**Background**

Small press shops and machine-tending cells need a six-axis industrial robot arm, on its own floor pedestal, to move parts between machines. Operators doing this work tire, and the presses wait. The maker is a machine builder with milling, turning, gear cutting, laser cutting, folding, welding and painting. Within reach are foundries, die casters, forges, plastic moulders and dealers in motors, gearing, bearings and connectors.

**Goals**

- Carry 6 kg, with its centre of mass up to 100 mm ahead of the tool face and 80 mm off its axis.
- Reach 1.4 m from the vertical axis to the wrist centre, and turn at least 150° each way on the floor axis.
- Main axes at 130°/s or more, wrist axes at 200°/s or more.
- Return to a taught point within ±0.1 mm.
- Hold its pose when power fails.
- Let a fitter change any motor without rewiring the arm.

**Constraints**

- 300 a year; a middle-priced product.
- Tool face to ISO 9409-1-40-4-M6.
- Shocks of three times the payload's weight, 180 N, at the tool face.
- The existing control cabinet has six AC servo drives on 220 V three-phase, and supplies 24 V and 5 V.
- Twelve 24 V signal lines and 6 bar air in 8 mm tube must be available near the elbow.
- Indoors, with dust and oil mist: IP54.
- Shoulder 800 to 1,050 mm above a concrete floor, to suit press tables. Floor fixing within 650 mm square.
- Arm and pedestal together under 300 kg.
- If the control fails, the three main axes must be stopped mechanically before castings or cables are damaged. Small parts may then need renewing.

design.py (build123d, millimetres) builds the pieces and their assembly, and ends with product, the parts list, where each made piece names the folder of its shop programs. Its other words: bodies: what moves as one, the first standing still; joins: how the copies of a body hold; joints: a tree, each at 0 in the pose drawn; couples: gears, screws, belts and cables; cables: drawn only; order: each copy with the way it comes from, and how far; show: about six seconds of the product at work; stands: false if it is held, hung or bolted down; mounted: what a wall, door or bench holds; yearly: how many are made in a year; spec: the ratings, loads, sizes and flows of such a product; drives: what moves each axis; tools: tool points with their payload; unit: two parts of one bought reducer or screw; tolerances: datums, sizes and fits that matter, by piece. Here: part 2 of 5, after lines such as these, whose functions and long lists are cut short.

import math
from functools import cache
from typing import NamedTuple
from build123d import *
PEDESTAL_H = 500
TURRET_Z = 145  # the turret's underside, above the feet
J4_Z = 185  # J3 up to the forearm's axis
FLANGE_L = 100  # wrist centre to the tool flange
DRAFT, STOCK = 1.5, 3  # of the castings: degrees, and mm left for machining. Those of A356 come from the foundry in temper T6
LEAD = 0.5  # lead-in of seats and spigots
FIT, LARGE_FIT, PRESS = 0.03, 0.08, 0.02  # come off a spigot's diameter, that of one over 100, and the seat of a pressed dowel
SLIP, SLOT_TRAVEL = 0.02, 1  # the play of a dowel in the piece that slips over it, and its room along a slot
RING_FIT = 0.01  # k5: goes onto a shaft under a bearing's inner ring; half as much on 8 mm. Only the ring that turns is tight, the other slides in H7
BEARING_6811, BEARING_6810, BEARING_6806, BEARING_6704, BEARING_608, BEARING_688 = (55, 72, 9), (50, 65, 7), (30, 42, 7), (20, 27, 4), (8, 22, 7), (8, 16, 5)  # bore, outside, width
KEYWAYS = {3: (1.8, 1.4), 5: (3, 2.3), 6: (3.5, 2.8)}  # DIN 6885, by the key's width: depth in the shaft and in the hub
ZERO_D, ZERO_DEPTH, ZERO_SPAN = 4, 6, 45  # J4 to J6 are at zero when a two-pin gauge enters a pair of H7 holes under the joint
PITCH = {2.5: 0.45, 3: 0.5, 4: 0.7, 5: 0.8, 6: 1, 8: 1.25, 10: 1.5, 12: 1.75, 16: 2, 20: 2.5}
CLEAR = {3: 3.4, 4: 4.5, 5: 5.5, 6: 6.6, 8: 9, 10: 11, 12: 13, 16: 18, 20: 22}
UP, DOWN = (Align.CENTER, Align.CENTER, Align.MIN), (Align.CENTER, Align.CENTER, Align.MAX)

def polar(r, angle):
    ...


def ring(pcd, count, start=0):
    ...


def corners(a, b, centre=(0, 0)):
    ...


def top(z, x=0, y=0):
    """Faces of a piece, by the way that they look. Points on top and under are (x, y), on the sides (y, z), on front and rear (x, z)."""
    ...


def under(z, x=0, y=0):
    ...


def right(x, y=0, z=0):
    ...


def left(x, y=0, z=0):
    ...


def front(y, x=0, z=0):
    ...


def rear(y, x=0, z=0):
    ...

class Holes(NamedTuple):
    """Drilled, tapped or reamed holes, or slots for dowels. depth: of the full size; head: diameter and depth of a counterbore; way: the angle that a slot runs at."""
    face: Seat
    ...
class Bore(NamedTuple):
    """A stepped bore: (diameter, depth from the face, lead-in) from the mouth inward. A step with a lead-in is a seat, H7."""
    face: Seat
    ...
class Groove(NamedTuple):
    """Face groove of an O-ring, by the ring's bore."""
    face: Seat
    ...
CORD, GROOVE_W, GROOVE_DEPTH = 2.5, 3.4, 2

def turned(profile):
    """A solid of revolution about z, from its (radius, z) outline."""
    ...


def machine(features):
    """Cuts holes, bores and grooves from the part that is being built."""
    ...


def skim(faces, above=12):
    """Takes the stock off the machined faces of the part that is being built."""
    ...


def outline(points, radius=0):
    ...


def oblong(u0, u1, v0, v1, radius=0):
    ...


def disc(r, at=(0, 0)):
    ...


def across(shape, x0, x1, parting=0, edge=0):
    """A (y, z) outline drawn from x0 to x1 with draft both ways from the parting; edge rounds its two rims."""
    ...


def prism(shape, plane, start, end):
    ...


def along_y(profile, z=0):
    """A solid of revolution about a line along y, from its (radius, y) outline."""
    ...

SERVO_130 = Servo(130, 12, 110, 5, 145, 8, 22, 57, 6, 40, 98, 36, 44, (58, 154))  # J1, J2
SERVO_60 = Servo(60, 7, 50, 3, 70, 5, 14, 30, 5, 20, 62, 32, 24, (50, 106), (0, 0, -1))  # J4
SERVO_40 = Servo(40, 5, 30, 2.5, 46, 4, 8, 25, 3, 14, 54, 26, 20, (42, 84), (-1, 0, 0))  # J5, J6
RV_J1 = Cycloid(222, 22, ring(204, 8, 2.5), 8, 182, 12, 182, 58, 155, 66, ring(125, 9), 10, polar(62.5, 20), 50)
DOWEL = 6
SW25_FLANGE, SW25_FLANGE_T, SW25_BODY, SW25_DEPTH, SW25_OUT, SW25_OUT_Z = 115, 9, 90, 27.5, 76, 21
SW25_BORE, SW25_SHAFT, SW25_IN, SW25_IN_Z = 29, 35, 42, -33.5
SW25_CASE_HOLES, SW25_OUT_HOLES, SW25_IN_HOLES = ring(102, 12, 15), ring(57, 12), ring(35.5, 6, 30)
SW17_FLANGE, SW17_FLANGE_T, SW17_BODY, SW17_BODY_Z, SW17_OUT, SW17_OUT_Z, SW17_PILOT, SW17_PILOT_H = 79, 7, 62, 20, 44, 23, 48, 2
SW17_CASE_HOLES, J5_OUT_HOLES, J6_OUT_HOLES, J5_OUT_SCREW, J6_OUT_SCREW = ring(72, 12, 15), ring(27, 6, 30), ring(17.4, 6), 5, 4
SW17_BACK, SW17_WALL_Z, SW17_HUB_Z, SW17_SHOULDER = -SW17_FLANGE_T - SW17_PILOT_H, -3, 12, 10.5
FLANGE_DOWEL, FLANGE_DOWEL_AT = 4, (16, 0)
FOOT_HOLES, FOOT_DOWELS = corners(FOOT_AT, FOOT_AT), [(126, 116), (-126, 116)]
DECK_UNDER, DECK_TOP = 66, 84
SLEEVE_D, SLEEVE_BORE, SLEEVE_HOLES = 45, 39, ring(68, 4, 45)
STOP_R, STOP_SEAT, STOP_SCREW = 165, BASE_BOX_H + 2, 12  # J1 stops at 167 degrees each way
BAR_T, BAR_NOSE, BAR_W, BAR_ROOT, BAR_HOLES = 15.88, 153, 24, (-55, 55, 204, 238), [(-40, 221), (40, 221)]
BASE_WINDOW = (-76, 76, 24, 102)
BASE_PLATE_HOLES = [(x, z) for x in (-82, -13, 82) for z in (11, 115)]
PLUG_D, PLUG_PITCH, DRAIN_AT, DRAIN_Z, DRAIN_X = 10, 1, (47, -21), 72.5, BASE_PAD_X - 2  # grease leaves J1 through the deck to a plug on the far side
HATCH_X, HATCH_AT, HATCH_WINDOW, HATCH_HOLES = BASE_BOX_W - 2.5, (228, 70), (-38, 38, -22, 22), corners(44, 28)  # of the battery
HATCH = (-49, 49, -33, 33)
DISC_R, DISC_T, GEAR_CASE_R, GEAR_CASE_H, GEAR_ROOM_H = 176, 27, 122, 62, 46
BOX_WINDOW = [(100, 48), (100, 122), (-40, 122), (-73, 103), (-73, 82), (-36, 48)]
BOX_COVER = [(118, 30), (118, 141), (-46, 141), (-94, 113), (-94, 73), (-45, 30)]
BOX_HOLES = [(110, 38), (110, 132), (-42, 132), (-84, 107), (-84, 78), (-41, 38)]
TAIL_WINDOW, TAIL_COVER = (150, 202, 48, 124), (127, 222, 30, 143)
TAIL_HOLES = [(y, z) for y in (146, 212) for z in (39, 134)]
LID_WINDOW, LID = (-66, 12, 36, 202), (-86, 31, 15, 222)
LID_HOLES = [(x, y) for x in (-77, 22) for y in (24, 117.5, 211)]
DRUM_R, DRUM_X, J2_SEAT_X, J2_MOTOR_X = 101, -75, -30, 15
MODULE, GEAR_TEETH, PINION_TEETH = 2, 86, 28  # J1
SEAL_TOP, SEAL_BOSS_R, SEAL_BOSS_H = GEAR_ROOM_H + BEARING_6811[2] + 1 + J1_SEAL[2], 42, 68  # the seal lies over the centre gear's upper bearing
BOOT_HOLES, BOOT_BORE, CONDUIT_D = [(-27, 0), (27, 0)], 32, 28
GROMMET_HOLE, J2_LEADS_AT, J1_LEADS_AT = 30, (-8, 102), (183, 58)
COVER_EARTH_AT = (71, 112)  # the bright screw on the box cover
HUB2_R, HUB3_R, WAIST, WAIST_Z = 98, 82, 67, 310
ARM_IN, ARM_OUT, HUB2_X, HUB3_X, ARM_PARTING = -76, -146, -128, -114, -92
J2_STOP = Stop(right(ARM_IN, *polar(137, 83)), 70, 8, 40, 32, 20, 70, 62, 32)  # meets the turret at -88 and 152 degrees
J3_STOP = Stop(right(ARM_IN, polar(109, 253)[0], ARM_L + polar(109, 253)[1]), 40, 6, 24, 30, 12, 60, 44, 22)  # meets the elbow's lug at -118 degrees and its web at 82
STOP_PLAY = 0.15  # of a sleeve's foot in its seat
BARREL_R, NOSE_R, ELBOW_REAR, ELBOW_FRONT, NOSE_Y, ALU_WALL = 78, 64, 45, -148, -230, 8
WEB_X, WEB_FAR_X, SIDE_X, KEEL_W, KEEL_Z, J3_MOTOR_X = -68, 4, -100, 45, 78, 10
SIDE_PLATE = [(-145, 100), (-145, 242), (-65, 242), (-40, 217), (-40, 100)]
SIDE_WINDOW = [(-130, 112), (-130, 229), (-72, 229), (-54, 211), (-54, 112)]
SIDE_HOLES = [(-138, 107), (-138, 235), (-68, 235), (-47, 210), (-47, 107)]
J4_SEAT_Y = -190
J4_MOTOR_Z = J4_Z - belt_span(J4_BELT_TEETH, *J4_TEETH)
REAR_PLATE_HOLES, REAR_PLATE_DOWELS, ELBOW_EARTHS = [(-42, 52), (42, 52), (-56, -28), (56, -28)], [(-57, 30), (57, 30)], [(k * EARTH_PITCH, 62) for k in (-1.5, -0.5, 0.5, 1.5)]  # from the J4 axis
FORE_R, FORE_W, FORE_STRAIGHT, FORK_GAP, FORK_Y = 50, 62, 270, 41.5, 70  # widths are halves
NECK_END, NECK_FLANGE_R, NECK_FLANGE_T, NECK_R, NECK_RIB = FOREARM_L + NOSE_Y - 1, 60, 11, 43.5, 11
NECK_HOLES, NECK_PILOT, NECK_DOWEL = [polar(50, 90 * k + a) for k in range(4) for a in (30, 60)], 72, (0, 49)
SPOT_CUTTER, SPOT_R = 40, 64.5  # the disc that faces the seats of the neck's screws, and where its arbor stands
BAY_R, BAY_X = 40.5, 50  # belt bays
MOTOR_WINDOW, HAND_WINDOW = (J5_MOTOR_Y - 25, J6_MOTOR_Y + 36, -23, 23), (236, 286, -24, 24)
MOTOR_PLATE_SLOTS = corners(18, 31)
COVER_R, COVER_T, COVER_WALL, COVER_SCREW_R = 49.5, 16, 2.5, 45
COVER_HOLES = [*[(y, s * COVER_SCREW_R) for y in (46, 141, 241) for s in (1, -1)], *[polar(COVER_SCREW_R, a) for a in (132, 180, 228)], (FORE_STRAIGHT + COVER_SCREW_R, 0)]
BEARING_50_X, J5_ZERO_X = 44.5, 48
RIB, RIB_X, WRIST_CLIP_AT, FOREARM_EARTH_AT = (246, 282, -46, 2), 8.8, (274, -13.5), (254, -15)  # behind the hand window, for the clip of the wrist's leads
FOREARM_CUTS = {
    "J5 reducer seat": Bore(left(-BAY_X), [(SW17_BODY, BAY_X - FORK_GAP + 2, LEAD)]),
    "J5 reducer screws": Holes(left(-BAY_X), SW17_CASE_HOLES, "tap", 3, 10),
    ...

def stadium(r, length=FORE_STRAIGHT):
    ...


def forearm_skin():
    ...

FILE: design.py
@cache
def forearm_rooms():
    """The motor room with the neck's bore, and the gap of the fork."""
    with BuildPart() as room:
        add(prism(outline([(FORK_Y + 9, -42), (FORE_STRAIGHT + 8, -42), (FORE_STRAIGHT + 36, -18), (FORE_STRAIGHT + 36, 18), (FORE_STRAIGHT + 8, 42), (FORK_Y + 9, 42)], 8), Plane.YZ, -FORK_GAP, FORK_GAP))
        add(along_y([(0, FORE_STRAIGHT - 10), (40, FORE_STRAIGHT - 10), (35.5, NECK_END - 24), (33, NECK_END - 14), (33, NECK_END + 12), (0, NECK_END + 12)]))
        for window in (MOTOR_WINDOW, HAND_WINDOW):
            add(prism(oblong(*window, 4), Plane.YZ, -BAY_X - 4, BAY_X + 4))
        add(prism(oblong(*RIB, 3), Plane.YZ, RIB_X - 1.5, RIB_X + 10), mode=Mode.SUBTRACT)
    with BuildPart() as gap:
        with BuildSketch(Plane.XY.offset(-70)):
            add(oblong(-FORK_GAP, FORK_GAP, -80, FORK_Y, 5))
        extrude(amount=140)
    return room.part, gap.part


FOREARM_FACES = {
    "near side": (left(-FORE_W), stadium(FORE_R + 4)),
    "far side": (right(FORE_W), stadium(FORE_R + 4)),
    "near bay": (left(-BAY_X), stadium(BAY_R), 20),
    "far bay": (right(BAY_X), stadium(BAY_R), 20),
    "rib": (left(RIB_X), oblong(RIB[0] - 3, RIB[1] + 3, HAND_WINDOW[2] + 1, RIB[3] + 5, 7), 3),
    "neck flange": (rear(NECK_END), disc(NECK_FLANGE_R + 4)),
}
SPOT_AT = [(x * SPOT_R / 50, z * SPOT_R / 50) for x, z in NECK_HOLES]


def make_forearm():
    with BuildPart() as forearm:
        add(forearm_skin())
        add(list(forearm_rooms()), mode=Mode.SUBTRACT)
        skim(FOREARM_FACES)
        with Locations(*front(NECK_END - NECK_FLANGE_T).spots(SPOT_AT)):
            Cylinder(SPOT_CUTTER / 2, 4, align=UP, mode=Mode.SUBTRACT)
        machine(FOREARM_CUTS)
    return forearm.part


# ---------------------------------------------------------------- wrist housing: origin at the wrist centre
WRIST_R, WRIST_W, WRIST_NOSE, WRIST_BORE, WRIST_WALL_X = 42, 40, 48, 36, -22
J5_FACE_X = SW17_OUT_Z - BAY_X
TRUNNION_HOLES = ring(43, 6)
CARRIER_D, CARRIER_T = 38, 6  # spigot and flange of the J6 shaft's bearing carrier
WRIST_PLUGS, WRIST_PLUG_Z, J6_ZERO_Y = [(10, -14), (-12, 4)], 5.5 - WRIST_R, -42  # grease goes in at the mitres' mesh and leaves at the far end
WRIST_CUTS = {
    "J5 output seat": Bore(left(-WRIST_W), [(SW17_BODY + 2, WRIST_W + J5_FACE_X - 2, 0), (SW17_OUT, WRIST_W + J5_FACE_X, LEAD)]),
    "J5 output screws": Holes(left(J5_FACE_X), J5_OUT_HOLES, "drill", CLEAR[J5_OUT_SCREW], 8),
    "J5 output O-ring": Groove(left(J5_FACE_X), 36),
    "trunnion seat": Bore(right(WRIST_W), [(WRIST_BORE, WRIST_W - WRIST_WALL_X, 1)]),
    "trunnion screws": Holes(right(WRIST_W), TRUNNION_HOLES, "tap", 3, 8),
    "carrier seat": Bore(front(-WRIST_NOSE), [(CARRIER_D, 20, LEAD), (WRIST_BORE, WRIST_NOSE - 7, 0)]),
    "carrier O-ring": Groove(front(-WRIST_NOSE), 42),
    "J6 reducer screws": Holes(front(-WRIST_NOSE), SW17_CASE_HOLES, "tap", 3, 8),
    "plug spot faces": Bore(under(WRIST_PLUG_Z), [(18, 0, 0)], WRIST_PLUGS, 8),
    "grease plugs": Holes(under(WRIST_PLUG_Z), WRIST_PLUGS, "tap", PLUG_D, 10, fine=PLUG_PITCH),
    "grease ways": Holes(under(WRIST_PLUG_Z), WRIST_PLUGS, "drill", 6, 25),
    "J5 zero hole": Holes(under(-WRIST_R - 1), [(J5_ZERO_X - ZERO_SPAN, 0)], "ream", ZERO_D, ZERO_DEPTH),
    "J6 zero hole": Holes(under(-SW17_FLANGE / 2), [(0, J6_ZERO_Y)], "ream", ZERO_D, ZERO_DEPTH),
}


@cache
def wrist_skin():
    with BuildPart() as wrist:
        add(across(disc(WRIST_R + 1), -WRIST_W - 2, WRIST_W + 2))
        add(along_y([(0, -WRIST_NOSE - 4), (SW17_FLANGE / 2, -WRIST_NOSE - 2), (SW17_FLANGE / 2, 0), (0, 0)]))
        add(Rot(0, 90, 0) * turned([(0, J5_FACE_X - 4), (28, J5_FACE_X - 4), (29.5, -WRIST_W - 3), (0, -WRIST_W - 3)]), mode=Mode.SUBTRACT)
    return wrist.part


@cache
def wrist_room():
    """Room for the mitre gears."""
    with BuildPart() as room:
        add(Rot(0, 90, 0) * turned([(0, WRIST_WALL_X + 2), (15.5, WRIST_WALL_X + 2), (15.5, WRIST_W + 6), (0, WRIST_W + 6)]))
        add(along_y([(0, -WRIST_NOSE - 8), (16, -WRIST_NOSE - 8), (16, -9), (0, -9)]))
    return room.part


WRIST_FACES = {"near side": (left(-WRIST_W), disc(WRIST_R + 3)), "far side": (right(WRIST_W), disc(WRIST_R + 3)), "nose": (front(-WRIST_NOSE), disc(WRIST_R))}


def make_wrist_housing():
    with BuildPart() as wrist:
        add(wrist_skin())
        add(wrist_room(), mode=Mode.SUBTRACT)
        skim(WRIST_FACES)
        machine(WRIST_CUTS)
    return wrist.part


# ---------------------------------------------------------------- cut from sheet and plate: each lies on z = 0, as the points of its seat run
class Blank(NamedTuple):
    """A flat piece: outline, thickness, cut-outs, and the holes that are drilled after cutting."""
    shape: Face
    t: float
    openings: list
    drilled: dict = {}


def rounds(d, points):
    return [disc(d / 2, at) for at in points]


def slots(d, travel, points, angle=0):
    with BuildSketch() as sketch:
        SlotCenterToCenter(travel, d, rotation=angle)
    return [sketch.sketch.face().moved(Pos(*at)) for at in points]


def shifted(points, by):
    return [(u + by[0], v + by[1]) for u, v in points]


def flat(blank):
    with BuildPart() as plate:
        with BuildSketch():
            add(blank.shape)
            add(blank.openings, mode=Mode.SUBTRACT)
        extrude(amount=blank.t)
        machine(blank.drilled)
    return plate.part


def tapped(t, points, d, fine=None):
    return Holes(top(t), points, "tap", d, t + 2 * (fine or PITCH[d]), fine=fine)


FLOOR_W, FLOOR_T, COLUMN_W, COLUMN_WALL, COLUMN_R, TABLE_W, TABLE_T = 550, 12.7, 240, 8, 12, 350, 17.5
TABLE_RAW, TABLE_ISLAND = 19.05, 60  # the top plate is faced all but the middle, where it is held
CAP_W, CAP_T, CAP_PITCH, CAP_SCREW, CAP_SINK = 260, 15.88, 66, 10, 10.5  # the welded pedestal is too tall for the mill, so its top plate is machined first and screwed to a cap
CAP_HOLES = [at for a, b in ((1.5, 1.5), (1.5, 0.5), (0.5, 1.5)) for at in corners(a * CAP_PITCH, b * CAP_PITCH)]
ANCHORS = corners(240, 190) + corners(190, 240)
SHEET_T, MOTOR_PLATE_T, REAR_PLATE_T, GASKET_T, GASKET_GAP = 3.04, 4.76, 12.7, 1, 0.8
CONNECTOR_T, J4_PLATE_T = 4.76, 6.35  # a diameter of thread for their screws
AIR_D, AIR_PITCH = 16, 1  # bulkhead fittings, M16 x 1
SOCKETS_AT, SOCKET_HOLES, BASE_AIR_AT, EARTH_AT = [(-46, 63), (20, 63)], corners(16, 41.5), (62, 48), (62, 90)  # 10B bulkhead housings, 57 wide over their levers
HOLDER_AT, HOLDER_PEGS = (-26, 1.5), [(2.75, 6), (49.23, -6)]  # the cell holder's first pad, and its pegs from there
BOARD_W, BOARD_L, BOARD_T, BOARD_HOLES, BOARD_POST = 70, 38, 1.6, corners(31, 15), 10
ELBOW_BOOT_AT, USER_SOCKET_AT, ELBOW_AIR_AT, USER_SOCKET_D = (-92, 134), (-104, 206), (-69, 170), 24
STUD_D, STUD_L, LID_EARTH_AT, TAIL_EARTH_AT, SIDE_EARTH_AT, TRAY_EARTH_AT = 5, 12, (-45, 170), (176, 108), (-112, 172), (25, J4_Z + 50)  # flush earth studs in the covers, heads painted, threads bare
REAR_PLATE, REAR_LAND, FOAM_T, FOAM_GAP = (-68, 68, KEEL_Z - 2, J4_Z + 77), 6, 3, 2  # the rear cover's rim stands on a frame of foam
J4_PLATE_SLOTS, COVER_POSTS = corners(40, 20), [(x, z) for x in (-55, 55) for z in (KEEL_Z + 12, J4_Z + 64)]
REAR_WINDOWS = [(-48, -28, -22, 22), (28, 48, -22, 22), (-26, 26, 31, 69)]  # for the wrist's plugs and the earth lugs, from the J4 axis
PANEL_T, PANEL_POST, PANEL_HOLES, PANEL_GROMMET = 1.52, 25, corners(55, 14), 20
PANEL_PLUGS, PLUG_BODIES = corners(38, -11), {"power": (10, 8), "encoder": (13, 8)}  # J5 encoder, J5 power, J6 encoder, J6 power
PANEL_KINDS, WRIST_LANES = ("encoder", "power") * 2, corners(3, -3)  # (x, z) of their leads in the liner, round the earth wire
GUARD_D, GUARD_WALL, GUARD_SEAT, GUARD_L = 45, 2, 4, 188  # round the J4 shaft
J4_SERVO_WINDOW = [(-32, -33), (32, -33), (32, 33), (16, 33), (16, 39.5), (-16, 39.5), (-16, 33), (-32, 33)]  # its notch passes the plugs with their leads

FLOOR_PLATE = Blank(oblong(-FLOOR_W / 2, FLOOR_W / 2, -FLOOR_W / 2, FLOOR_W / 2, 3), FLOOR_T, rounds(14, ANCHORS) + rounds(60, [(0, 0)]))
TOP_PLATE = Blank(oblong(-TABLE_W / 2, TABLE_W / 2, -TABLE_W / 2, TABLE_W / 2, 6), TABLE_RAW, rounds(60, [(0, 0)]),
                  {"fixture holes": Holes(top(TABLE_RAW), ring(90, 6), "drill", CLEAR[6], TABLE_RAW + 0.5), "foot bolts": Holes(top(TABLE_T), FOOT_HOLES, "drill", CLEAR[16], TABLE_T + 0.5, point=180), "dowels": Holes(top(TABLE_T), FOOT_DOWELS, "ream", 12 - PRESS, 13),
                   "cap screws": Holes(top(TABLE_T), CAP_HOLES, "drill", CLEAR[CAP_SCREW], TABLE_T + 0.5, (17.5, CAP_SINK), point=180)})
COLUMN_CAP = Blank(oblong(-CAP_W / 2, CAP_W / 2, -CAP_W / 2, CAP_W / 2, 20), CAP_T, rounds(150, [(0, 0)]), {"threads": tapped(CAP_T, CAP_HOLES, CAP_SCREW)})
# The stop bar bears J1's peak torque. A blow at full speed bends it, at less than two thirds of what shears a stop pin, and it is then renewed
STOP_BAR = Blank(outline([(-BAR_W / 2, BAR_NOSE), (BAR_W / 2, BAR_NOSE), (BAR_W / 2, BAR_ROOT[2]), (BAR_ROOT[1], BAR_ROOT[2]), (BAR_ROOT[1], BAR_ROOT[3]), (BAR_ROOT[0], BAR_ROOT[3]), (BAR_ROOT[0], BAR_ROOT[2]), (-BAR_W / 2, BAR_ROOT[2])], 5),
                 BAR_T, [], {"screw holes": Holes(top(BAR_T), BAR_HOLES, "drill", CLEAR[STOP_SCREW], BAR_T + 0.5)})
CONNECTOR_PLATE = Blank(oblong(-91, 91, 3, 123, 5), CONNECTOR_T, rounds(CLEAR[5], BASE_PLATE_HOLES) + rounds(AIR_D + 0.5, [BASE_AIR_AT]) + [oblong(x - 17.5, x + 17.5, z - 32.5, z + 32.5, 2) for x, z in SOCKETS_AT],
                        {"socket screws": tapped(CONNECTOR_T, [p for at in SOCKETS_AT for p in shifted(SOCKET_HOLES, at)], 4), "earth": tapped(CONNECTOR_T, [EARTH_AT], 5)})
CONNECTOR_GASKET = Blank(CONNECTOR_PLATE.shape, GASKET_T, [oblong(*BASE_WINDOW, 10)] + rounds(CLEAR[5], BASE_PLATE_HOLES))
HATCH_PLATE = Blank(oblong(*HATCH, 5), SHEET_T, rounds(CLEAR[4], HATCH_HOLES) + rounds(CLEAR[3], BOARD_HOLES))
HATCH_GASKET = Blank(HATCH_PLATE.shape, GASKET_T, [oblong(*HATCH_WINDOW, 7)] + rounds(CLEAR[4], HATCH_HOLES))
BOX_COVER_PLATE = Blank(outline(BOX_COVER, 3), SHEET_T, rounds(CLEAR[5], BOX_HOLES), {"earth": tapped(SHEET_T, [COVER_EARTH_AT], 5)})
TAIL_COVER_PLATE = Blank(oblong(*TAIL_COVER, 10), SHEET_T, rounds(CLEAR[5], TAIL_HOLES) + rounds(STUD_D, [TAIL_EARTH_AT]))
LID_PLATE = Blank(oblong(*LID, 3), SHEET_T, rounds(CLEAR[5], LID_HOLES) + rounds(GROMMET_HOLE, [J2_LEADS_AT]) + rounds(STUD_D, [LID_EARTH_AT]))
BOX_GASKET = Blank(BOX_COVER_PLATE.shape, GASKET_T, [outline(BOX_WINDOW, 8)] + rounds(CLEAR[5], BOX_HOLES))
TAIL_GASKET = Blank(TAIL_COVER_PLATE.shape, GASKET_T, [oblong(*TAIL_WINDOW, 8)] + rounds(CLEAR[5], TAIL_HOLES))
LID_GASKET = Blank(LID_PLATE.shape, GASKET_T, [oblong(*LID_WINDOW, 10)] + rounds(CLEAR[5], LID_HOLES))
ELBOW_BOOT_HOLES = shifted(BOOT_HOLES, ELBOW_BOOT_AT)
ELBOW_PLATE = Blank(outline(SIDE_PLATE, 4), SHEET_T, rounds(CLEAR[4], SIDE_HOLES) + rounds(BOOT_BORE, [ELBOW_BOOT_AT]) + rounds(USER_SOCKET_D + 0.4, [USER_SOCKET_AT])
                    + rounds(CLEAR[5], ELBOW_BOOT_HOLES) + rounds(AIR_D + 0.5, [ELBOW_AIR_AT]) + rounds(STUD_D, [SIDE_EARTH_AT]))
ELBOW_GASKET = Blank(ELBOW_PLATE.shape, GASKET_T, [outline(SIDE_WINDOW, 8)] + rounds(CLEAR[4], SIDE_HOLES))
J4_MOTOR_PLATE = Blank(oblong(-47, 47, -34, 34, 5), J4_PLATE_T, rounds(SERVO_60.pilot + 0.3, [(0, 0)]) + slots(CLEAR[5], 4, J4_PLATE_SLOTS, 90), {"servo screws": tapped(J4_PLATE_T, SERVO_60.holes, 5)})
WRIST_MOTOR_PLATE = Blank(oblong(-27, 27, -38, 38, 4), MOTOR_PLATE_T, rounds(SERVO_40.pilot + 0.3, [(0, 0)]) + slots(CLEAR[4], 3, MOTOR_PLATE_SLOTS), {"servo screws": tapped(MOTOR_PLATE_T, SERVO_40.holes, 4)})
GASKET = Blank(stadium(COVER_R), GASKET_T, [stadium(BAY_R)] + rounds(CLEAR[3], COVER_HOLES))
REAR_PILOT = BEARING_6806[1] - 6  # as the laser leaves the bearing's seat
J4_REAR_PLATE = Blank(oblong(*REAR_PLATE, 3), REAR_PLATE_T, [outline(shifted(J4_SERVO_WINDOW, (0, J4_MOTOR_Z)), 2)] + [oblong(*window, 4).moved(Pos(0, J4_Z)) for window in REAR_WINDOWS] + rounds(REAR_PILOT, [(0, J4_Z)]), {
    "guard and bearing seats": Bore(top(REAR_PLATE_T, 0, J4_Z), [(GUARD_D + 0.1, GUARD_SEAT, LEAD), (BEARING_6806[1], GUARD_SEAT + BEARING_6806[2], LEAD), (BEARING_6806[1] - 3, REAR_PLATE_T + 0.5, 0)], above=1),
    "screw holes": Holes(top(REAR_PLATE_T, 0, J4_Z), REAR_PLATE_HOLES, "drill", CLEAR[6], REAR_PLATE_T + 0.5),
    "dowel holes": Holes(top(REAR_PLATE_T, 0, J4_Z), REAR_PLATE_DOWELS, "ream", DOWEL + SLIP, REAR_PLATE_T + 0.5),
    "motor plate threads": tapped(REAR_PLATE_T, shifted(J4_PLATE_SLOTS, (0, J4_MOTOR_Z)), 5),
    "post threads": tapped(REAR_PLATE_T, COVER_POSTS + shifted(PANEL_HOLES, (0, J4_Z)), 4)})
REAR_GASKET = Blank(J4_REAR_PLATE.shape, FOAM_T, [oblong(*[edge + way * REAR_LAND for edge, way in zip(REAR_PLATE, (1, -1, 1, -1))], 2)])
PLUG_PANEL = Blank(oblong(-60, 60, -21, 21, 4), PANEL_T, rounds(CLEAR[4], PANEL_HOLES) + rounds(PANEL_GROMMET, [(0, 0)])
                   + [Rectangle(*[side + 0.2 for side in PLUG_BODIES[kind]]).face().moved(Pos(*at)) for kind, at in zip(PANEL_KINDS, PANEL_PLUGS)])
LEADS = {  # diameter, and place in the trunk
    "J1 power": (9, 9.5, -4.5), "J1 encoder": (7, 4, -10), "J2 power": (9, -9, -5), "J2 encoder": (7, -3, -10), "J3 power": (8, 1, 9.5), "J3 encoder": (6, 0, 3), "J4 power": (5, 2.5, -4), "J4 encoder": (5, 4.5, 0.5),
    "J5 power": (5, -5, 3), "J5 encoder": (5, -5, 8), "J6 power": (5, -10.5, 1.5), "J6 encoder": (5, -9.5, 6), "user": (6, -2.5, -2.5), "air": (8, 7.5, 6), "earth": (2.5, -4, 11.5),
}
SLEEVE_LANES = {  # places at the turret's boot of those that go on through the sleeve
    "J3 power": (0.8, -8), "J3 encoder": (-2.7, 2), "J4 power": (-6.2, 8.5), "J4 encoder": (-9.5, 3.1), "J5 power": (4.1, 2), "J5 encoder": (7.6, -4.2),
    "J6 power": (7.7, 7.1), "J6 encoder": (10.4, 1.5), "user": (0.6, 8.6), "air": (-7.8, -4.5), "earth": (7.3, -9.2),
}
EARTH_D, ARM_EARTH_LANE, SLEEVE_TWIST = LEADS["earth"][0], (-5.2, -10.5), 187  # the arm's own earth wire goes half way; the others reach the elbow's boot turned by so many degrees
BOOT_L, BOOT_W, SEAL_T, SEAL_GAP, SEAL_GRIP = 70, 46, 3, 2.5, 0.3  # a rubber seal under each boot's flange closes round every lead


def boot_seal(leads):
    return Blank(SlotOverall(BOOT_L, BOOT_W).face(), SEAL_T, rounds(CLEAR[5], BOOT_HOLES) + [disc((d - SEAL_GRIP) / 2, at) for d, at in leads])


TURRET_SEAL = boot_seal([(LEADS[name][0], at) for name, at in SLEEVE_LANES.items()] + [(EARTH_D, ARM_EARTH_LANE)])
ELBOW_SEAL = boot_seal([(LEADS[name][0], polar(math.hypot(u, v), SLEEVE_TWIST - math.degrees(math.atan2(v, u)))) for name, (u, v) in SLEEVE_LANES.items()])
TAB_L, TAB_W, TAB_T, TAB_SLOT = 18, 10, 1.52, 6  # J2, J3 and J5 are at zero when a 6 mm blade lies in the slot between their tabs on both sides of the seam
ZERO_TAB = Blank(Face(Wire([Edge.make_line((0, TAB_W / 2), (0, -TAB_W / 2)), Edge.make_line((0, -TAB_W / 2), (TAB_L - TAB_W / 2, -TAB_W / 2)),
                            Edge.make_three_point_arc((TAB_L - TAB_W / 2, -TAB_W / 2), (TAB_L, 0), (TAB_L - TAB_W / 2, TAB_W / 2)), Edge.make_line((TAB_L - TAB_W / 2, TAB_W / 2), (0, TAB_W / 2))])), TAB_T, [])


def make_floor_plate():
    return flat(FLOOR_PLATE)


def make_top_plate():
    with BuildPart() as plate:
        add(flat(TOP_PLATE))
        skim({"seat of the base": (top(TABLE_T), Face(disc(TABLE_W).outer_wire(), [disc(TABLE_ISLAND).outer_wire()]))})
    return plate.part


def make_column_cap():
    return flat(COLUMN_CAP)


def make_stop_bar():
    return flat(STOP_BAR)


def make_turret_boot_seal():
    return flat(TURRET_SEAL)


def make_elbow_boot_seal():
    return flat(ELBOW_SEAL)


def make_connector_plate():
    return flat(CONNECTOR_PLATE)


def make_connector_gasket():
    return flat(CONNECTOR_GASKET)


def make_battery_hatch():
    return flat(HATCH_PLATE)


def make_hatch_gasket():
    return flat(HATCH_GASKET)


def make_box_cover():
    return flat(BOX_COVER_PLATE)


def make_tail_cover():
    return flat(TAIL_COVER_PLATE)


def make_turret_lid():
    return flat(LID_PLATE)


def make_elbow_plate():
    return flat(ELBOW_PLATE)


def make_j4_motor_plate():
    return flat(J4_MOTOR_PLATE)


def make_wrist_motor_plate():
    return flat(WRIST_MOTOR_PLATE)


def make_cover_gasket():
    return flat(GASKET)


def make_rear_plate():
    return flat(J4_REAR_PLATE)


def make_rear_gasket():
    return flat(REAR_GASKET)


def make_box_gasket():
    return flat(BOX_GASKET)


def make_tail_gasket():
    return flat(TAIL_GASKET)


def make_lid_gasket():
    return flat(LID_GASKET)


def make_elbow_gasket():
    return flat(ELBOW_GASKET)


def make_plug_panel():
    return flat(PLUG_PANEL)


def make_zero_tab():
    with BuildPart() as tab:
        extrude(ZERO_TAB.shape, amount=TAB_T)
    return tab.part

def drafted(r, x, parting=0):
    """What draft leaves of a radius at x."""
    return r - abs(x - parting) * math.tan(math.radians(DRAFT))


STRIP_T, STRIP_W = 0.46, 14
STRIP_X = (DRUM_X + 2 + STRIP_W / 2, ARM_IN - 2 - STRIP_W / 2)  # on the turret's drum, and on the arm's upper hub
J1_STRIP, J2_STRIP, J3_STRIP = (DISC_R, 21), (drafted(DRUM_R + 2, STRIP_X[0]), 36), (drafted(HUB3_R, STRIP_X[1], ARM_PARTING), 44)  # radius, degrees


def make_axis_strip(r, angle):
    """The bright strip that names an axis. It starts flat on z = 0, and curls up along +x."""
    with BuildPart() as strip:
        with BuildSketch(Plane.YZ):
            with Locations((0, STRIP_T / 2)):
                Rectangle(STRIP_W, STRIP_T)
        revolve(axis=Axis((0, 0, r + STRIP_T), (0, -1, 0)), revolution_arc=angle)
    return strip.part


def make_battery_board():
    return flat(Blank(oblong(-BOARD_W / 2, BOARD_W / 2, -BOARD_L / 2, BOARD_L / 2), BOARD_T, rounds(3.2, BOARD_HOLES) + rounds(2.64, shifted(HOLDER_PEGS, HOLDER_AT))))


COLUMN_L = PEDESTAL_H - FLOOR_T - CAP_T - TABLE_T


def make_column():
    with BuildPart() as column:
        with BuildSketch():
            RectangleRounded(COLUMN_W, COLUMN_W, COLUMN_R)
            RectangleRounded(COLUMN_W - 2 * COLUMN_WALL, COLUMN_W - 2 * COLUMN_WALL, COLUMN_R - COLUMN_WALL, mode=Mode.SUBTRACT)
        extrude(amount=COLUMN_L)
    return column.part


# the elbow's rear cover: a tray that lies on its back, walls up
TRAY_T, TRAY_BEND, TRAY_POST = 1.52, 2, 50
TRAY_H = TRAY_T + TRAY_POST - FOAM_GAP
TRAY_X, TRAY_Y = REAR_PLATE[1] - 2, (REAR_PLATE[3] - REAR_PLATE[2]) / 2 - 2  # outer halves
TRAY_SEAM = 0.5  # between the walls at each corner; it and the bend relief under it are filled with sealant
TRAY_MIDDLE = (REAR_PLATE[2] + REAR_PLATE[3]) / 2
TRAY_HOLES, TRAY_STUD = shifted(COVER_POSTS, (0, -TRAY_MIDDLE)), shifted([TRAY_EARTH_AT], (0, -TRAY_MIDDLE))


def make_rear_cover():
    outer = TRAY_BEND + TRAY_T
    with BuildPart() as tray:
        Box(2 * (TRAY_X - outer), 2 * (TRAY_Y - outer), TRAY_T, align=UP)
        for plane, half, length in ((Plane.XZ, TRAY_X, TRAY_Y), (Plane.YZ, TRAY_Y, TRAY_X)):
            with BuildSketch(plane):
                with Locations((0, TRAY_H)):
                    RectangleRounded(2 * half, 2 * TRAY_H, outer)
                    RectangleRounded(2 * (half - TRAY_T), 2 * (TRAY_H - TRAY_T), TRAY_BEND, mode=Mode.SUBTRACT)
                add(oblong(-half - 1, half + 1, TRAY_H, 3 * TRAY_H), mode=Mode.SUBTRACT)
            extrude(amount=length - outer, both=True)
        for way in (1, -1):  # above the bends the walls run on and close the corners
            with Locations((way * (TRAY_X - TRAY_T / 2), 0, outer + TRAY_T)):
                Box(TRAY_T, 2 * TRAY_Y, TRAY_H - outer - TRAY_T, align=UP)
            with Locations((0, way * (TRAY_Y - TRAY_T / 2), outer + TRAY_T)):
                Box(2 * (TRAY_X - TRAY_T - TRAY_SEAM), TRAY_T, TRAY_H - outer - TRAY_T, align=UP)
        with Locations(*TRAY_HOLES):
            Hole(CLEAR[4] / 2)
        with Locations(*TRAY_STUD):
            Hole(STUD_D / 2)
    return tray.part


COVER_EDGE, COVER_SINK = 8, 6
COVER_CUTS = {"screw holes": Holes(top(COVER_T), COVER_HOLES, "drill", CLEAR[3], COVER_T + 0.5, (6.2, COVER_SINK))}


def make_forearm_cover():
    with BuildPart() as cover:
        extrude(stadium(COVER_R), amount=COVER_T)
        fillet(cover.edges().group_by(Axis.Z)[-1], COVER_EDGE)
        extrude(stadium(BAY_R), amount=COVER_T - COVER_WALL, mode=Mode.SUBTRACT)  # room for the belt
        machine(COVER_CUTS)
    return cover.part


# ---------------------------------------------------------------- turned pieces: (diameter, from z, to z) outside and inside, along z
class Round(NamedTuple):
    outside: list
    inside: list
    cuts: dict = {}
    keys: tuple = ()  # (shaft's radius, z of the key's middle), on the +x side
    cone: tuple = ()  # (diameter, length) of the +z end, where a lip seal slides on
    grooves: tuple = ()  # (diameter, z) of O-rings on the outside

    def skin(self, lead=LEAD):
        points = contour(self.outside, 1, lead)
        (r, _), (_, end) = points[-2:]
        return points[:-2] + [(r, end - self.cone[1]), (self.cone[0] / 2, end)] if self.cone else points


def contour(steps, way, lead=LEAD):
    """The (radius, z) line along steps, with a lead-in on each corner that stands out. way: 1 outside, -1 in a bore."""
    points = []
    for k, (d, z0, z1) in enumerate(steps):
        r = d / 2
        free = [not 0 <= i < len(steps) or (d - steps[i][0]) * way > 2.5 * lead for i in (k - 1, k + 1)]
        points += [(r - way * lead, z0), (r, z0 + lead)] if free[0] and lead else [(r, z0)]
        points += [(r, z1 - lead), (r - way * lead, z1)] if free[1] and lead else [(r, z1)]
    return points


KEY, KEY_L = 3, 10  # of the hubs of J4 to J6: as wide as the key in the wrist servos' 8 mm shafts, and shallow enough for the hollow J4 shaft


def key_plan(width=KEY, length=KEY_L, z=0):
    """A key's outline on the side of a shaft along z."""
    with BuildSketch() as sketch:
        with Locations((0, z)):
            SlotOverall(length, width, rotation=90)
    return sketch.sketch.face()


def keyway(bore, width, z0, z1):
    """Broaches the hub that is being built, on its +x side."""
    add(prism(oblong(0, bore / 2 + KEYWAYS[width][1], -width / 2, width / 2), Plane.XY, z0, z1), mode=Mode.SUBTRACT)


def lathe(piece, lead=LEAD):
    low, high = piece.outside[0][1], piece.outside[-1][2]
    with BuildPart() as part:
        add(turned(piece.skin(lead) + (contour(piece.inside, -1, lead)[::-1] or [(0, high), (0, low)])))
        for r, z in piece.keys:
            add(prism(key_plan(z=z), Plane.YZ, r - KEYWAYS[KEY][0], r + 1), mode=Mode.SUBTRACT)
        for d, z in piece.grooves:
            add(turned([(d / 2 + 1, z - GROOVE_W / 2), *ring_groove(d / 2, z, 1)[1:3], (d / 2 + 1, z + GROOVE_W / 2)]), mode=Mode.SUBTRACT)
        machine(piece.cuts)
    return part.part


GEAR_Z, GEAR_T, GEAR_PILOT, GEAR_HOLES = 22, 14, 82, ring(70, 6)
BACKLASH = 0.09  # off each gear. The pair runs free with its centres 0.25 out; seats and hardening take 0.16 of that. At J1 the play is 0.2 minutes of arc
PINION_Z, PINION_T, PINION_L, PINION_HUB, PINION_SCREW_Z = 20, 18, 46, 42, 34
PULLEY_X, PULLEY_HUB_L, PULLEY_FLANGE, BELT_PLAY = 59.5, 6, 1.1, 1.3  # where the hubs of the wrist's pulleys begin; each ends flush with its shaft
WRIST_BELT_W, J4_BELT_W, PULLEY_KEY_Z = 6, 9, KEY_L / 2 + 0.5


def pulley_l(width):
    return PULLEY_HUB_L + 2 * PULLEY_FLANGE + width + BELT_PLAY


REAR_Y = ELBOW_REAR + REAR_PLATE_T
J4_PULLEY_Y, J4_INPUT_Y, J4_BEARING_Y = REAR_Y + 0.5, J4_SEAT_Y - SW25_IN_Z, ELBOW_REAR + GUARD_SEAT
J4_FACE_Y = J4_SEAT_Y - SW25_OUT_Z
ADAPTER_T, LINER_D, LINER_BORE, LINER_L = J4_FACE_Y - NOSE_Y + 1, BEARING_6704[0], 18, 312
J4_SHAFT_D, J4_HUB_T, J4_SHAFT_L = 28, 11, J4_PULLEY_Y + pulley_l(J4_BELT_W) - J4_INPUT_Y
MITRE_TOE, MITRE_BACK, MITRE_SCREW_Z, TRUNNION_X, WRIST_SEAL = 13.5, 28, 22.5, (29.5, 55), (8, 18, 5)
WRIST_SEAL_X, TRUNNION_RING_X = TRUNNION_X[0] + BEARING_608[2] + 1 + WRIST_SEAL[2], WRIST_W - 5
J6_Z = WRIST_NOSE + CARRIER_T + SW17_FLANGE_T  # the J6 reducer's origin, from the wrist centre
CARRIER_ENDS = (TRUNNION_X[0], J6_Z + SW17_BACK - 0.5)  # the outer faces of its two bearings
TOOL_T = FLANGE_L - J6_Z - SW17_OUT_Z
SLEEVE_L, GEAR_SEAT = TURRET_Z + SEAL_BOSS_H + 2 - DECK_UNDER, (GEAR_ROOM_H - GEAR_Z, GEAR_ROOM_H - GEAR_Z + BEARING_6811[2])


def two_seats(z0, z1, *between):
    """The bore for a pair of 608 bearings, which stand on the shoulders of what lies between them: (diameter, to z)."""
    (_, d, width), ends = BEARING_608, [z for _, z in between[:-1]]
    return [(d, z0, z0 + width), *zip([step[0] for step in between], [z0 + width, *ends], [*ends, z1 - width]), (d, z1 - width, z1)]


SLEEVE = Round([(78, -5, 0), (SLEEVE_D - FIT, 0, SLEEVE_L)], [(SLEEVE_BORE, -5, SLEEVE_L)], {"screw holes": Holes(under(-5), SLEEVE_HOLES, "drill", CLEAR[4], 6)}, cone=(41.5, 4))  # DIN 3760 lead-in
CENTRE_GEAR = Round([(MODULE * (GEAR_TEETH + 2), 0, GEAR_T), (58, GEAR_T, GEAR_SEAT[0]), (BEARING_6811[0] + RING_FIT, *GEAR_SEAT)], [(GEAR_PILOT, 0, 3), (SLEEVE_D + 2, 3, GEAR_SEAT[1])],
                    {"screw holes": Holes(top(GEAR_T), GEAR_HOLES, "drill", CLEAR[5], GEAR_T)})
PINION = Round([(MODULE * (PINION_TEETH + 2), 0, PINION_T), (PINION_HUB, PINION_T, PINION_L)], [(SERVO_130.shaft, 0, PINION_L)],
               {"set screw": Holes(right(PINION_HUB / 2, 0, PINION_SCREW_Z), [(0, 0)], "tap", 6, 10)})
# The rear bearing alone places the J4 shaft: its keyed front end slides and tilts in the hub, so that it forces nothing on the wave generator
J4_HUB = Round([(47, -2, J4_HUB_T)], [(SW25_IN, -2, 0), (J4_SHAFT_D, 0, J4_HUB_T)], {"screw holes": Holes(under(0), SW25_IN_HOLES, "drill", CLEAR[3], J4_HUB_T + 1)})
J4_SEAT, J4_END = (J4_BEARING_Y - J4_INPUT_Y, J4_BEARING_Y - J4_INPUT_Y + BEARING_6806[2]), J4_SHAFT_L - BEARING_6704[2]
J4_SHAFT = Round([(J4_SHAFT_D - 0.04, 1, J4_SEAT[0] - 4), (33, J4_SEAT[0] - 4, J4_SEAT[0]), (BEARING_6806[0] + RING_FIT, *J4_SEAT), (BEARING_6806[0] - 0.02, J4_SEAT[1] + 1, J4_SHAFT_L)],
                 [(LINER_D + 2, 1, J4_END), (BEARING_6704[1] - RING_FIT, J4_END, J4_SHAFT_L)], keys=[(J4_SHAFT_D / 2, 7.5), (BEARING_6806[0] / 2, J4_PULLEY_Y - J4_INPUT_Y + PULLEY_KEY_Z)])
ADAPTER = Round([(114, -3, ADAPTER_T), (NECK_PILOT - FIT, ADAPTER_T, ADAPTER_T + 4)], [(SW25_OUT, -3, 0), (40, 0, 2), (LINER_D + 0.1, 2, ADAPTER_T + 4)],
                {"reducer screws": Holes(top(ADAPTER_T + 4), SW25_OUT_HOLES, "drill", CLEAR[4], ADAPTER_T + 5, (8, ADAPTER_T - 3)),
                 "neck screws": Holes(top(ADAPTER_T), NECK_HOLES, "tap", 6, 16), "dowel": Holes(top(ADAPTER_T), [NECK_DOWEL], "ream", DOWEL, 8.5)})
TRUNNION = Round([(WRIST_BORE - FIT, TRUNNION_X[0], WRIST_W), (BEARING_6810[0] + RING_FIT, WRIST_W, BEARING_50_X + BEARING_6810[2]), (54, BEARING_50_X + BEARING_6810[2], TRUNNION_X[1])],
                 two_seats(*TRUNNION_X, (WRIST_SEAL[1], WRIST_SEAL_X), (16,)), {"screw holes": Holes(top(TRUNNION_X[1]), TRUNNION_HOLES, "drill", CLEAR[3], 16)}, grooves=[(WRIST_BORE - FIT, TRUNNION_RING_X)])
CARRIER = Round([(CARRIER_D - FIT, CARRIER_ENDS[0], WRIST_NOSE), (SW17_FLANGE, WRIST_NOSE, WRIST_NOSE + CARRIER_T)], [*two_seats(*CARRIER_ENDS, (19,)), (SW17_PILOT, CARRIER_ENDS[1], WRIST_NOSE + CARRIER_T)],
                {"screw holes": Holes(top(WRIST_NOSE + CARRIER_T), SW17_CASE_HOLES, "drill", CLEAR[3], CARRIER_T + 1)})
CROSS_SHAFT = Round([(8 - 0.01, MITRE_TOE, MITRE_BACK), (11, MITRE_BACK, TRUNNION_X[0]), (8 + RING_FIT / 2, *TRUNNION_X), (8 - 0.01, TRUNNION_X[1] + 1, PULLEY_X + pulley_l(WRIST_BELT_W))], [],
                    keys=[(4, MITRE_SCREW_Z), (4, PULLEY_X + PULLEY_KEY_Z)], cone=(6.5, 2))
SPACER = Round([(11, 0, PULLEY_X - TRUNNION_X[1])], [(8.1, 0, PULLEY_X - TRUNNION_X[1])])
SHIM = Round([(11, 0, CARRIER_ENDS[0] - MITRE_BACK)], [(8.1, 0, CARRIER_ENDS[0] - MITRE_BACK)])  # sets the mitres' mesh, and passes their thrust to the bearing
J2_SLEEVE, J3_SLEEVE = (Round([(s.foot - STOP_PLAY, -s.sink, 0), (s.shank, 0, s.length)], [(CLEAR[s.screw], -s.sink, s.length)]) for s in (J2_STOP, J3_STOP))
# ISO 9409-1-40-4-M6: pilot 50 h8, recess 25 H7, four M6 and a 6 H7 pin hole on a circle of 40
TOOL_FLANGE = Round([(50 - 0.02, -2, TOOL_T)], [(SW17_OUT, -2, 0), (6, 0, 6), (25, 6, TOOL_T)],
                    {"reducer screws": Holes(top(6), J6_OUT_HOLES, "drill", CLEAR[J6_OUT_SCREW], 7), "tool threads": Holes(top(TOOL_T), ring(40, 4, 45), "tap", 6, 10), "tool pin": Holes(top(TOOL_T), [(0, 20)], "ream", DOWEL, 7),
                     "reducer dowel": Holes(top(TOOL_T), [FLANGE_DOWEL_AT], "ream", FLANGE_DOWEL + SLIP, TOOL_T + 0.5),
                     "J6 zero hole": Holes(front(-25), [(0, ZERO_SPAN - J6_ZERO_Y - FLANGE_L + TOOL_T)], "ream", ZERO_D, ZERO_DEPTH)})


def gear_outline(teeth):
    """Involute teeth of 20 degrees, the first on +x."""
    r = MODULE * teeth / 2
    base, tip, root = r * math.cos(math.radians(20)), r + MODULE, r - 1.25 * MODULE
    involute = lambda at: math.degrees(math.tan(math.acos(base / at)) - math.acos(base / at))
    half = lambda at: 90 / teeth - math.degrees(BACKLASH / 2 / r) + involute(r) - involute(max(at, base))
    radii, edges = [root + (tip - root) * k / 4 for k in range(5)], []
    for a in [360 * k / teeth for k in range(teeth)]:
        up, down = [polar(at, a - half(at)) for at in radii], [polar(at, a + half(at)) for at in radii[::-1]]
        edges += [Edge.make_spline([Vector(p) for p in up]), Edge.make_line(up[-1], down[0]), Edge.make_spline([Vector(p) for p in down]), Edge.make_line(down[-1], polar(root, a + 360 / teeth - half(root)))]
    return Face(Wire(edges))


def make_centre_gear():
    with BuildPart() as gear:
        extrude(gear_outline(GEAR_TEETH), amount=GEAR_T, dir=(0, 0, 1))
        add(turned([(0, GEAR_T), *contour(CENTRE_GEAR.outside, 1)[4:], (0, GEAR_SEAT[1])]))
        add(turned([(0, 0), *contour(CENTRE_GEAR.inside, -1), (0, GEAR_SEAT[1])]), mode=Mode.SUBTRACT)
        machine(CENTRE_GEAR.cuts)
    return gear.part


def make_j1_pinion():
    with BuildPart() as pinion:
        extrude(gear_outline(PINION_TEETH), amount=PINION_T, dir=(0, 0, 1))
        add(turned([(0, PINION_T), *contour(PINION.outside, 1)[-3:], (0, PINION_L)]))
        add(turned([(0, 0), *contour(PINION.inside, -1), (0, PINION_L)]), mode=Mode.SUBTRACT)
        keyway(SERVO_130.shaft, SERVO_130.key, 0, PINION_L)
        machine(PINION.cuts)
    return pinion.part


def make_cable_sleeve():
    return lathe(SLEEVE)


def make_j4_shaft():
    return lathe(J4_SHAFT)


def make_j4_hub():
    with BuildPart() as hub:
        add(lathe(J4_HUB))
        keyway(J4_SHAFT_D, KEY, 0, J4_HUB_T)
    return hub.part


def make_bearing_carrier():
    return lathe(CARRIER)


def make_mitre_shim():
    return lathe(SHIM, 0)


def make_forearm_adapter():
    return lathe(ADAPTER)


def make_wrist_trunnion():
    return lathe(TRUNNION)


def make_cross_shaft():
    return lathe(CROSS_SHAFT, 0.3)


def make_pulley_spacer():
    return lathe(SPACER, 0.3)


def make_shoulder_stop_sleeve():
    return lathe(J2_SLEEVE)


def make_stop_sleeve():
    return lathe(J3_SLEEVE)


def make_tool_flange():
    return lathe(TOOL_FLANGE)


def make_cable_liner():
    with BuildPart() as liner:
        Cylinder((LINER_D - RING_FIT) / 2, LINER_L, align=UP)  # ground to slide into its bearing
        Hole(LINER_BORE / 2)
    return liner.part


def make_shaft_guard():
    with BuildPart() as guard:
        Cylinder(GUARD_D / 2, GUARD_L, align=UP)
        Hole(GUARD_D / 2 - GUARD_WALL)
    return guard.part


# ---------------------------------------------------------------- bought units
def threads(points, d, z0, z1, male=False, pitch=None):
    return [{"male": male, "d": d, "pitch": pitch or PITCH[d], "from": [u, v, z0], "to": [u, v, z1]} for u, v in points]


def sink(points, d, z0, z1):
    """Plain holes in the part that is being built."""
    with Locations(*[(u, v, min(z0, z1)) for u, v in points]):
        Cylinder(d / 2, abs(z1 - z0), align=UP, mode=Mode.SUBTRACT)


def flipped(points):
    return [(u, -v) for u, v in points]


KINDS = ("power", "encoder")  # of a servo's two sockets: neither takes the other's plug
SOCKET_D, SOCKET_PITCH, SOCKET_H, SOCKET_BOX = {"power": 27, "encoder": 24}, 1.5, 14, 12  # of the large servos
SOCKET_WALL, INSERT_L = 3.5, 10  # the plug's insert enters the socket
SMALL_SOCKET, SMALL_SOCKET_H, SMALL_PLUG, SMALL_PLUG_H, SMALL_PLUG_REACH = {"power": (8, 8), "encoder": (6, 9.6)}, 4, 12, 7.5, 10  # of the others


def keyed(w, h):
    """A rectangle with one corner cut off as its key."""
    return outline([(-w / 2, -h / 2), (w / 2, -h / 2), (w / 2, h / 2 - 1.5), (w / 2 - 1.5, h / 2), (-w / 2, h / 2)])


def small_socket(kind):
    """It stands on z = 0. Its plug rides over the ramps of two barbs, and latches behind them."""
    half = SMALL_SOCKET[kind][0] / 2
    with BuildPart() as socket:
        add(prism(keyed(*SMALL_SOCKET[kind]), Plane.XY, 0, SMALL_SOCKET_H))
        add(prism(outline([(-half - 0.4, 1.5), (half + 0.4, 1.5), (half, 3.5), (-half, 3.5)]), Plane.XZ, -1.5, 1.5))
    return socket.part


def small_places(s):
    return [Plane((0, s.square / 2, -z), s.lead_way, (0, 1, 0)).location for z in s.sockets]


@cache
def servo_case(s):
    """z = 0 is the flange's face, the shaft looks up, the sockets lie toward +y."""
    frame, length, half = s.stator_l + s.brake_l, s.stator_l + s.brake_l + s.encoder_l, s.square / 2
    notch = s.holes[0][0] - 0.85 * s.screw - 1
    with BuildPart() as case:
        with BuildSketch():
            RectangleRounded(s.square, s.square, s.screw * 0.6)
        extrude(amount=-s.flange)
        with BuildSketch(Plane.XY.offset(-s.flange)):
            Rectangle(s.square, s.square)
            with Locations(*corners(notch + half / 2, notch + half / 2)):
                RectangleRounded(half, half, s.screw * 0.8, mode=Mode.SUBTRACT)
            with Locations(*corners(half, 0.42 * half), *corners(0.42 * half, half)):
                Rectangle(s.square / 24, s.square / 24, mode=Mode.SUBTRACT)  # cooling grooves
        extrude(amount=s.flange - frame)
        add(turned([(0, -frame), (0.76 * half, -frame), (0.74 * half, 4 - length), (0.74 * half - 4, -length), (0, -length)]))
        add(turned([(0, 0), *contour([(s.pilot - (LARGE_FIT if s.pilot > 100 else FIT), -1, s.pilot_h)], 1)[1:], (0, s.pilot_h)]))
        for k, (kind, z) in enumerate(zip(KINDS, s.sockets)):
            if s.large:
                mouth = half + SOCKET_BOX + SOCKET_H
                add(prism(oblong(-19, 19, -z - 19, -z + 19, 4), Plane.XZ, -half - SOCKET_BOX, -0.6 * half))
                add(prism(disc(SOCKET_D[kind] / 2, (0, -z)), Plane.XZ, -mouth, -half))
                add(prism(disc(SOCKET_D[kind] / 2 - SOCKET_WALL, (0, -z)), Plane.XZ, -mouth, INSERT_L - mouth), mode=Mode.SUBTRACT)
            else:
                add(prism(oblong(-SMALL_PLUG / 2, SMALL_PLUG / 2, -z - SMALL_PLUG / 2, -z + SMALL_PLUG / 2, 1), Plane.XZ, -half, -0.6 * half))
                add(small_places(s)[k] * small_socket(kind))
        sink(s.holes, CLEAR[s.screw], -s.flange, 0)
        add(turned([(r and r + 0.3, z + dz) for r, z, dz in rotor_line(s)] + [(s.shaft / 2 + 0.3, s.pilot_h), (0, s.pilot_h)]), mode=Mode.SUBTRACT)
    return case.part


def rotor_line(s):
    """Encoder disc, brake disc and magnet drum on the shaft, as (radius, z, play along z)."""
    r, brake, encoder = s.shaft / 2, -s.stator_l - s.brake_l / 2, -s.stator_l - s.brake_l - s.encoder_l / 2
    points = [(0, encoder - 1, -0.3), (0.22 * s.square, encoder - 1, -0.3), (0.22 * s.square, encoder + 1, 0.3), (r, encoder + 1, 0.3)]
    for radius, z0, z1 in ((0.28 * s.square, brake - 2, brake + 2), (0.24 * s.square, 6 - s.stator_l, -s.flange - 6)):
        points += [(r, z0, -0.3), (radius, z0, -0.3), (radius, z1, 0.3), (r, z1, 0.3)]
    return points


def servo_slice(s, z0, z1):
    with BuildPart() as part:
        add(servo_case(s))
        add(prism(oblong(-200, 200, -200, 200), Plane.XY, z0, z1), mode=Mode.INTERSECT)
    return part.part


@cache
def make_servo_stator(s):
    return servo_slice(s, -s.stator_l, s.pilot_h)


@cache
def make_servo_brake(s):
    return servo_slice(s, -s.stator_l - s.brake_l, -s.stator_l)


@cache
def make_servo_encoder(s):
    return servo_slice(s, -s.stator_l - s.brake_l - s.encoder_l, -s.stator_l - s.brake_l)


@cache
def make_servo_rotor(s):
    r = s.shaft / 2
    with BuildPart() as rotor:
        add(turned([(a, z) for a, z, _ in rotor_line(s)] + [(r, s.shaft_l - LEAD), (r - LEAD, s.shaft_l), (0, s.shaft_l)]))
        seat = r - KEYWAYS[s.key][0]
        add(prism(key_plan(s.key, s.key_l, s.shaft_l - 1 - (s.key + s.key_l) / 2), Plane.YZ, seat, seat + s.key))
        if s.large:
            sink([(0, 0)], 6, s.shaft_l - 16, s.shaft_l)
    return rotor.part


@cache
def make_small_plug(kind):
    """An angled plug: it stands on z = 0, its lead leaves along +x."""
    with BuildPart() as plug:
        extrude(oblong(-SMALL_PLUG / 2, SMALL_PLUG_REACH, -SMALL_PLUG / 2, SMALL_PLUG / 2, 1.5), amount=SMALL_PLUG_H)
        add(small_socket(kind), mode=Mode.SUBTRACT)
    return plug.part


@cache
def make_key():
    with BuildPart() as key:
        add(prism(key_plan(), Plane.YZ, 0, KEY))
    return key.part


PLUG_H, PLUG_REACH = 50, 58


@cache
def make_servo_plug(kind):
    """An angled round plug: its nut stands on z = 0, its cable leaves along +x."""
    with BuildPart() as plug:
        add(turned([(0, 0), (16, 0), (17, 1), (17, 9), (15.5, 10), (15.5, 13), (17, 14), (17, 22), (13, 25), (13, PLUG_H - 16), (0, PLUG_H - 16)]))
        with BuildSketch(Plane.XY.offset(PLUG_H - 16)):
            Circle(13)
        revolve(axis=Axis((16, 0, PLUG_H - 16), (0, 1, 0)), revolution_arc=90)
        with Locations(Location((16, 0, PLUG_H), (0, 90, 0))):
            add(turned([(0, 0), (13, 0), (13, 6), (15, 7), (15, 22), (10, 25), (8, PLUG_REACH - 16), (0, PLUG_REACH - 16)]))
        with Locations((PLUG_REACH - 7, 0, PLUG_H)):
            Box(8, 30, 11)  # cable clamp
        sink([(0, 0)], SOCKET_D[kind], 0, SOCKET_H)
        with Locations((0, 0, SOCKET_H)):
            Cylinder(SOCKET_D[kind] / 2 - SOCKET_WALL - 0.1, INSERT_L - 1, align=DOWN)
    return plug.part


def ring_groove(r, z, way):
    """Outline points of an O-ring's groove in a spigot of radius r, run through upward."""
    return [(r, z - GROOVE_W / 2), (r - GROOVE_DEPTH, z - GROOVE_W / 2), (r - GROOVE_DEPTH, z + GROOVE_W / 2), (r, z + GROOVE_W / 2)][::way]


def make_cycloid_case(c):
    """The ring of pins between two angular-contact bearings."""
    r, spigot = c.output / 2 + 0.3, (c.spigot - LARGE_FIT) / 2
    with BuildPart() as case:
        add(turned([(r, -c.spigot_l), (spigot - 1, -c.spigot_l), (spigot, 1 - c.spigot_l), *ring_groove(spigot, -c.spigot_l / 2 + 1, 1), (spigot, 0), (c.flange / 2, 0), (c.flange / 2, c.flange_t),
                    (c.body / 2, c.flange_t), (c.body / 2, c.body_z - 1), (c.body / 2 - 1, c.body_z), (r, c.body_z), (r, c.flange_t), (r - 7, c.flange_t), (r - 7, 0), (r, 0)]))
        sink(flipped(c.holes), CLEAR[c.screw], 0, c.flange_t)
    return case.part


def make_cycloid_carrier(c):
    """The output, with its crankshafts and lobed discs."""
    r, low = (c.output - LARGE_FIT) / 2, 2 - c.spigot_l
    with BuildPart() as carrier:
        add(turned([(c.hollow / 2, low), (r, low), (r, -0.3), (r - 7, -0.3), (r - 7, c.flange_t + 0.3), (r, c.flange_t + 0.3), (r, c.output_z - LEAD), (r - LEAD, c.output_z), (c.hollow / 2, c.output_z)]))
        machine({"O-ring": Groove(top(c.output_z), c.output - 12)})
        sink(flipped(c.bolts), c.bolt, c.output_z - 22, c.output_z)
        sink(flipped([c.dowel_at]), DOWEL - PRESS, c.output_z - 8.5, c.output_z)
        if c is RV_J1:
            sink([(0, 0)], GEAR_PILOT + 0.6, low, 20.3)
            sink([(0, 0)], GEAR_PILOT + 6.6, 9.9, 20.1)  # the centre shaft's bearing
            sink(flipped([DRAIN_AT]), 14, low, c.output_z)
        else:
            cranks = [(0, c.crank), (0, -c.crank)]
            sink(cranks, c.output / 5, c.output_z - 12, c.output_z)  # over the crankshafts
            sink(cranks, 10, low, c.output_z)  # the grease's way through their bearings and the discs
    return carrier.part


def make_j1_centre_shaft():
    with BuildPart() as shaft:
        add(lathe(Round([(GEAR_PILOT + 6, -20, -10), (GEAR_PILOT - FIT, -10, GEAR_Z + 3)], [(RV_J1.hollow, -20, GEAR_Z + 3)])))
        sink(GEAR_HOLES, 5, GEAR_Z - 9, GEAR_Z + 3)
    return shaft.part


INPUT_GEAR_END = 79  # from the servo's flange


def make_input_gear(c, s):
    """The reducer's input gear, bored and keyed for its servo, in the servo's coordinates."""
    with BuildPart() as gear:
        add(lathe(Round([(c.hollow - 3, 12, s.shaft_l + 6), (20, s.shaft_l + 6, INPUT_GEAR_END)], [(s.shaft, 12, s.shaft_l), (CLEAR[6], s.shaft_l, INPUT_GEAR_END)])))
        keyway(s.shaft, s.key, 12, s.shaft_l)
    return gear.part


def make_sw25_housing():
    """Circular spline, outer ring of the crossed roller bearing, and input cover."""
    r = (SW25_BODY - FIT) / 2
    with BuildPart() as case:
        add(turned([(SW25_SHAFT / 2 + 0.3, -SW25_DEPTH), (r - 0.8, -SW25_DEPTH), (r, 0.8 - SW25_DEPTH), (r, 0), (SW25_FLANGE / 2, 0), (SW25_FLANGE / 2, SW25_FLANGE_T), (r, SW25_FLANGE_T), (r, 17), (SW25_OUT / 2 + 0.3, 17),
                    (SW25_OUT / 2 + 0.3, 2), (33, 2), (33, -22), (SW25_SHAFT / 2 + 0.3, -22)]))
        sink(SW25_CASE_HOLES, CLEAR[4], 0, SW25_FLANGE_T)
    return case.part


def make_sw25_output():
    """The flexible cup on the bearing's inner ring."""
    r, hole = (SW25_OUT - FIT) / 2, SW25_SHAFT / 2 + 0.3
    with BuildPart() as cup:
        add(turned([(hole, 2.3), (31.7, 2.3), (31.7, -21), (32.7, -21), (32.7, 2.3), (r, 2.3), (r, SW25_OUT_Z - LEAD), (r - LEAD, SW25_OUT_Z), (hole, SW25_OUT_Z)]))
        sink(SW25_OUT_HOLES, 4, SW25_OUT_Z - 8, SW25_OUT_Z)
    return cup.part


def make_sw25_input():
    """The wave generator on its hollow shaft."""
    with BuildPart() as shaft:
        add(lathe(Round([(SW25_IN - FIT, SW25_IN_Z, -SW25_DEPTH - 0.3), (SW25_SHAFT, -SW25_DEPTH - 0.3, -21), (62.8, -21, -11), (SW25_SHAFT, -11, SW25_OUT_Z + 1)], [(SW25_BORE, SW25_IN_Z, SW25_OUT_Z + 1)])))
        sink(SW25_IN_HOLES, 3, SW25_IN_Z, SW25_IN_Z + 5.5)
    return shaft.part
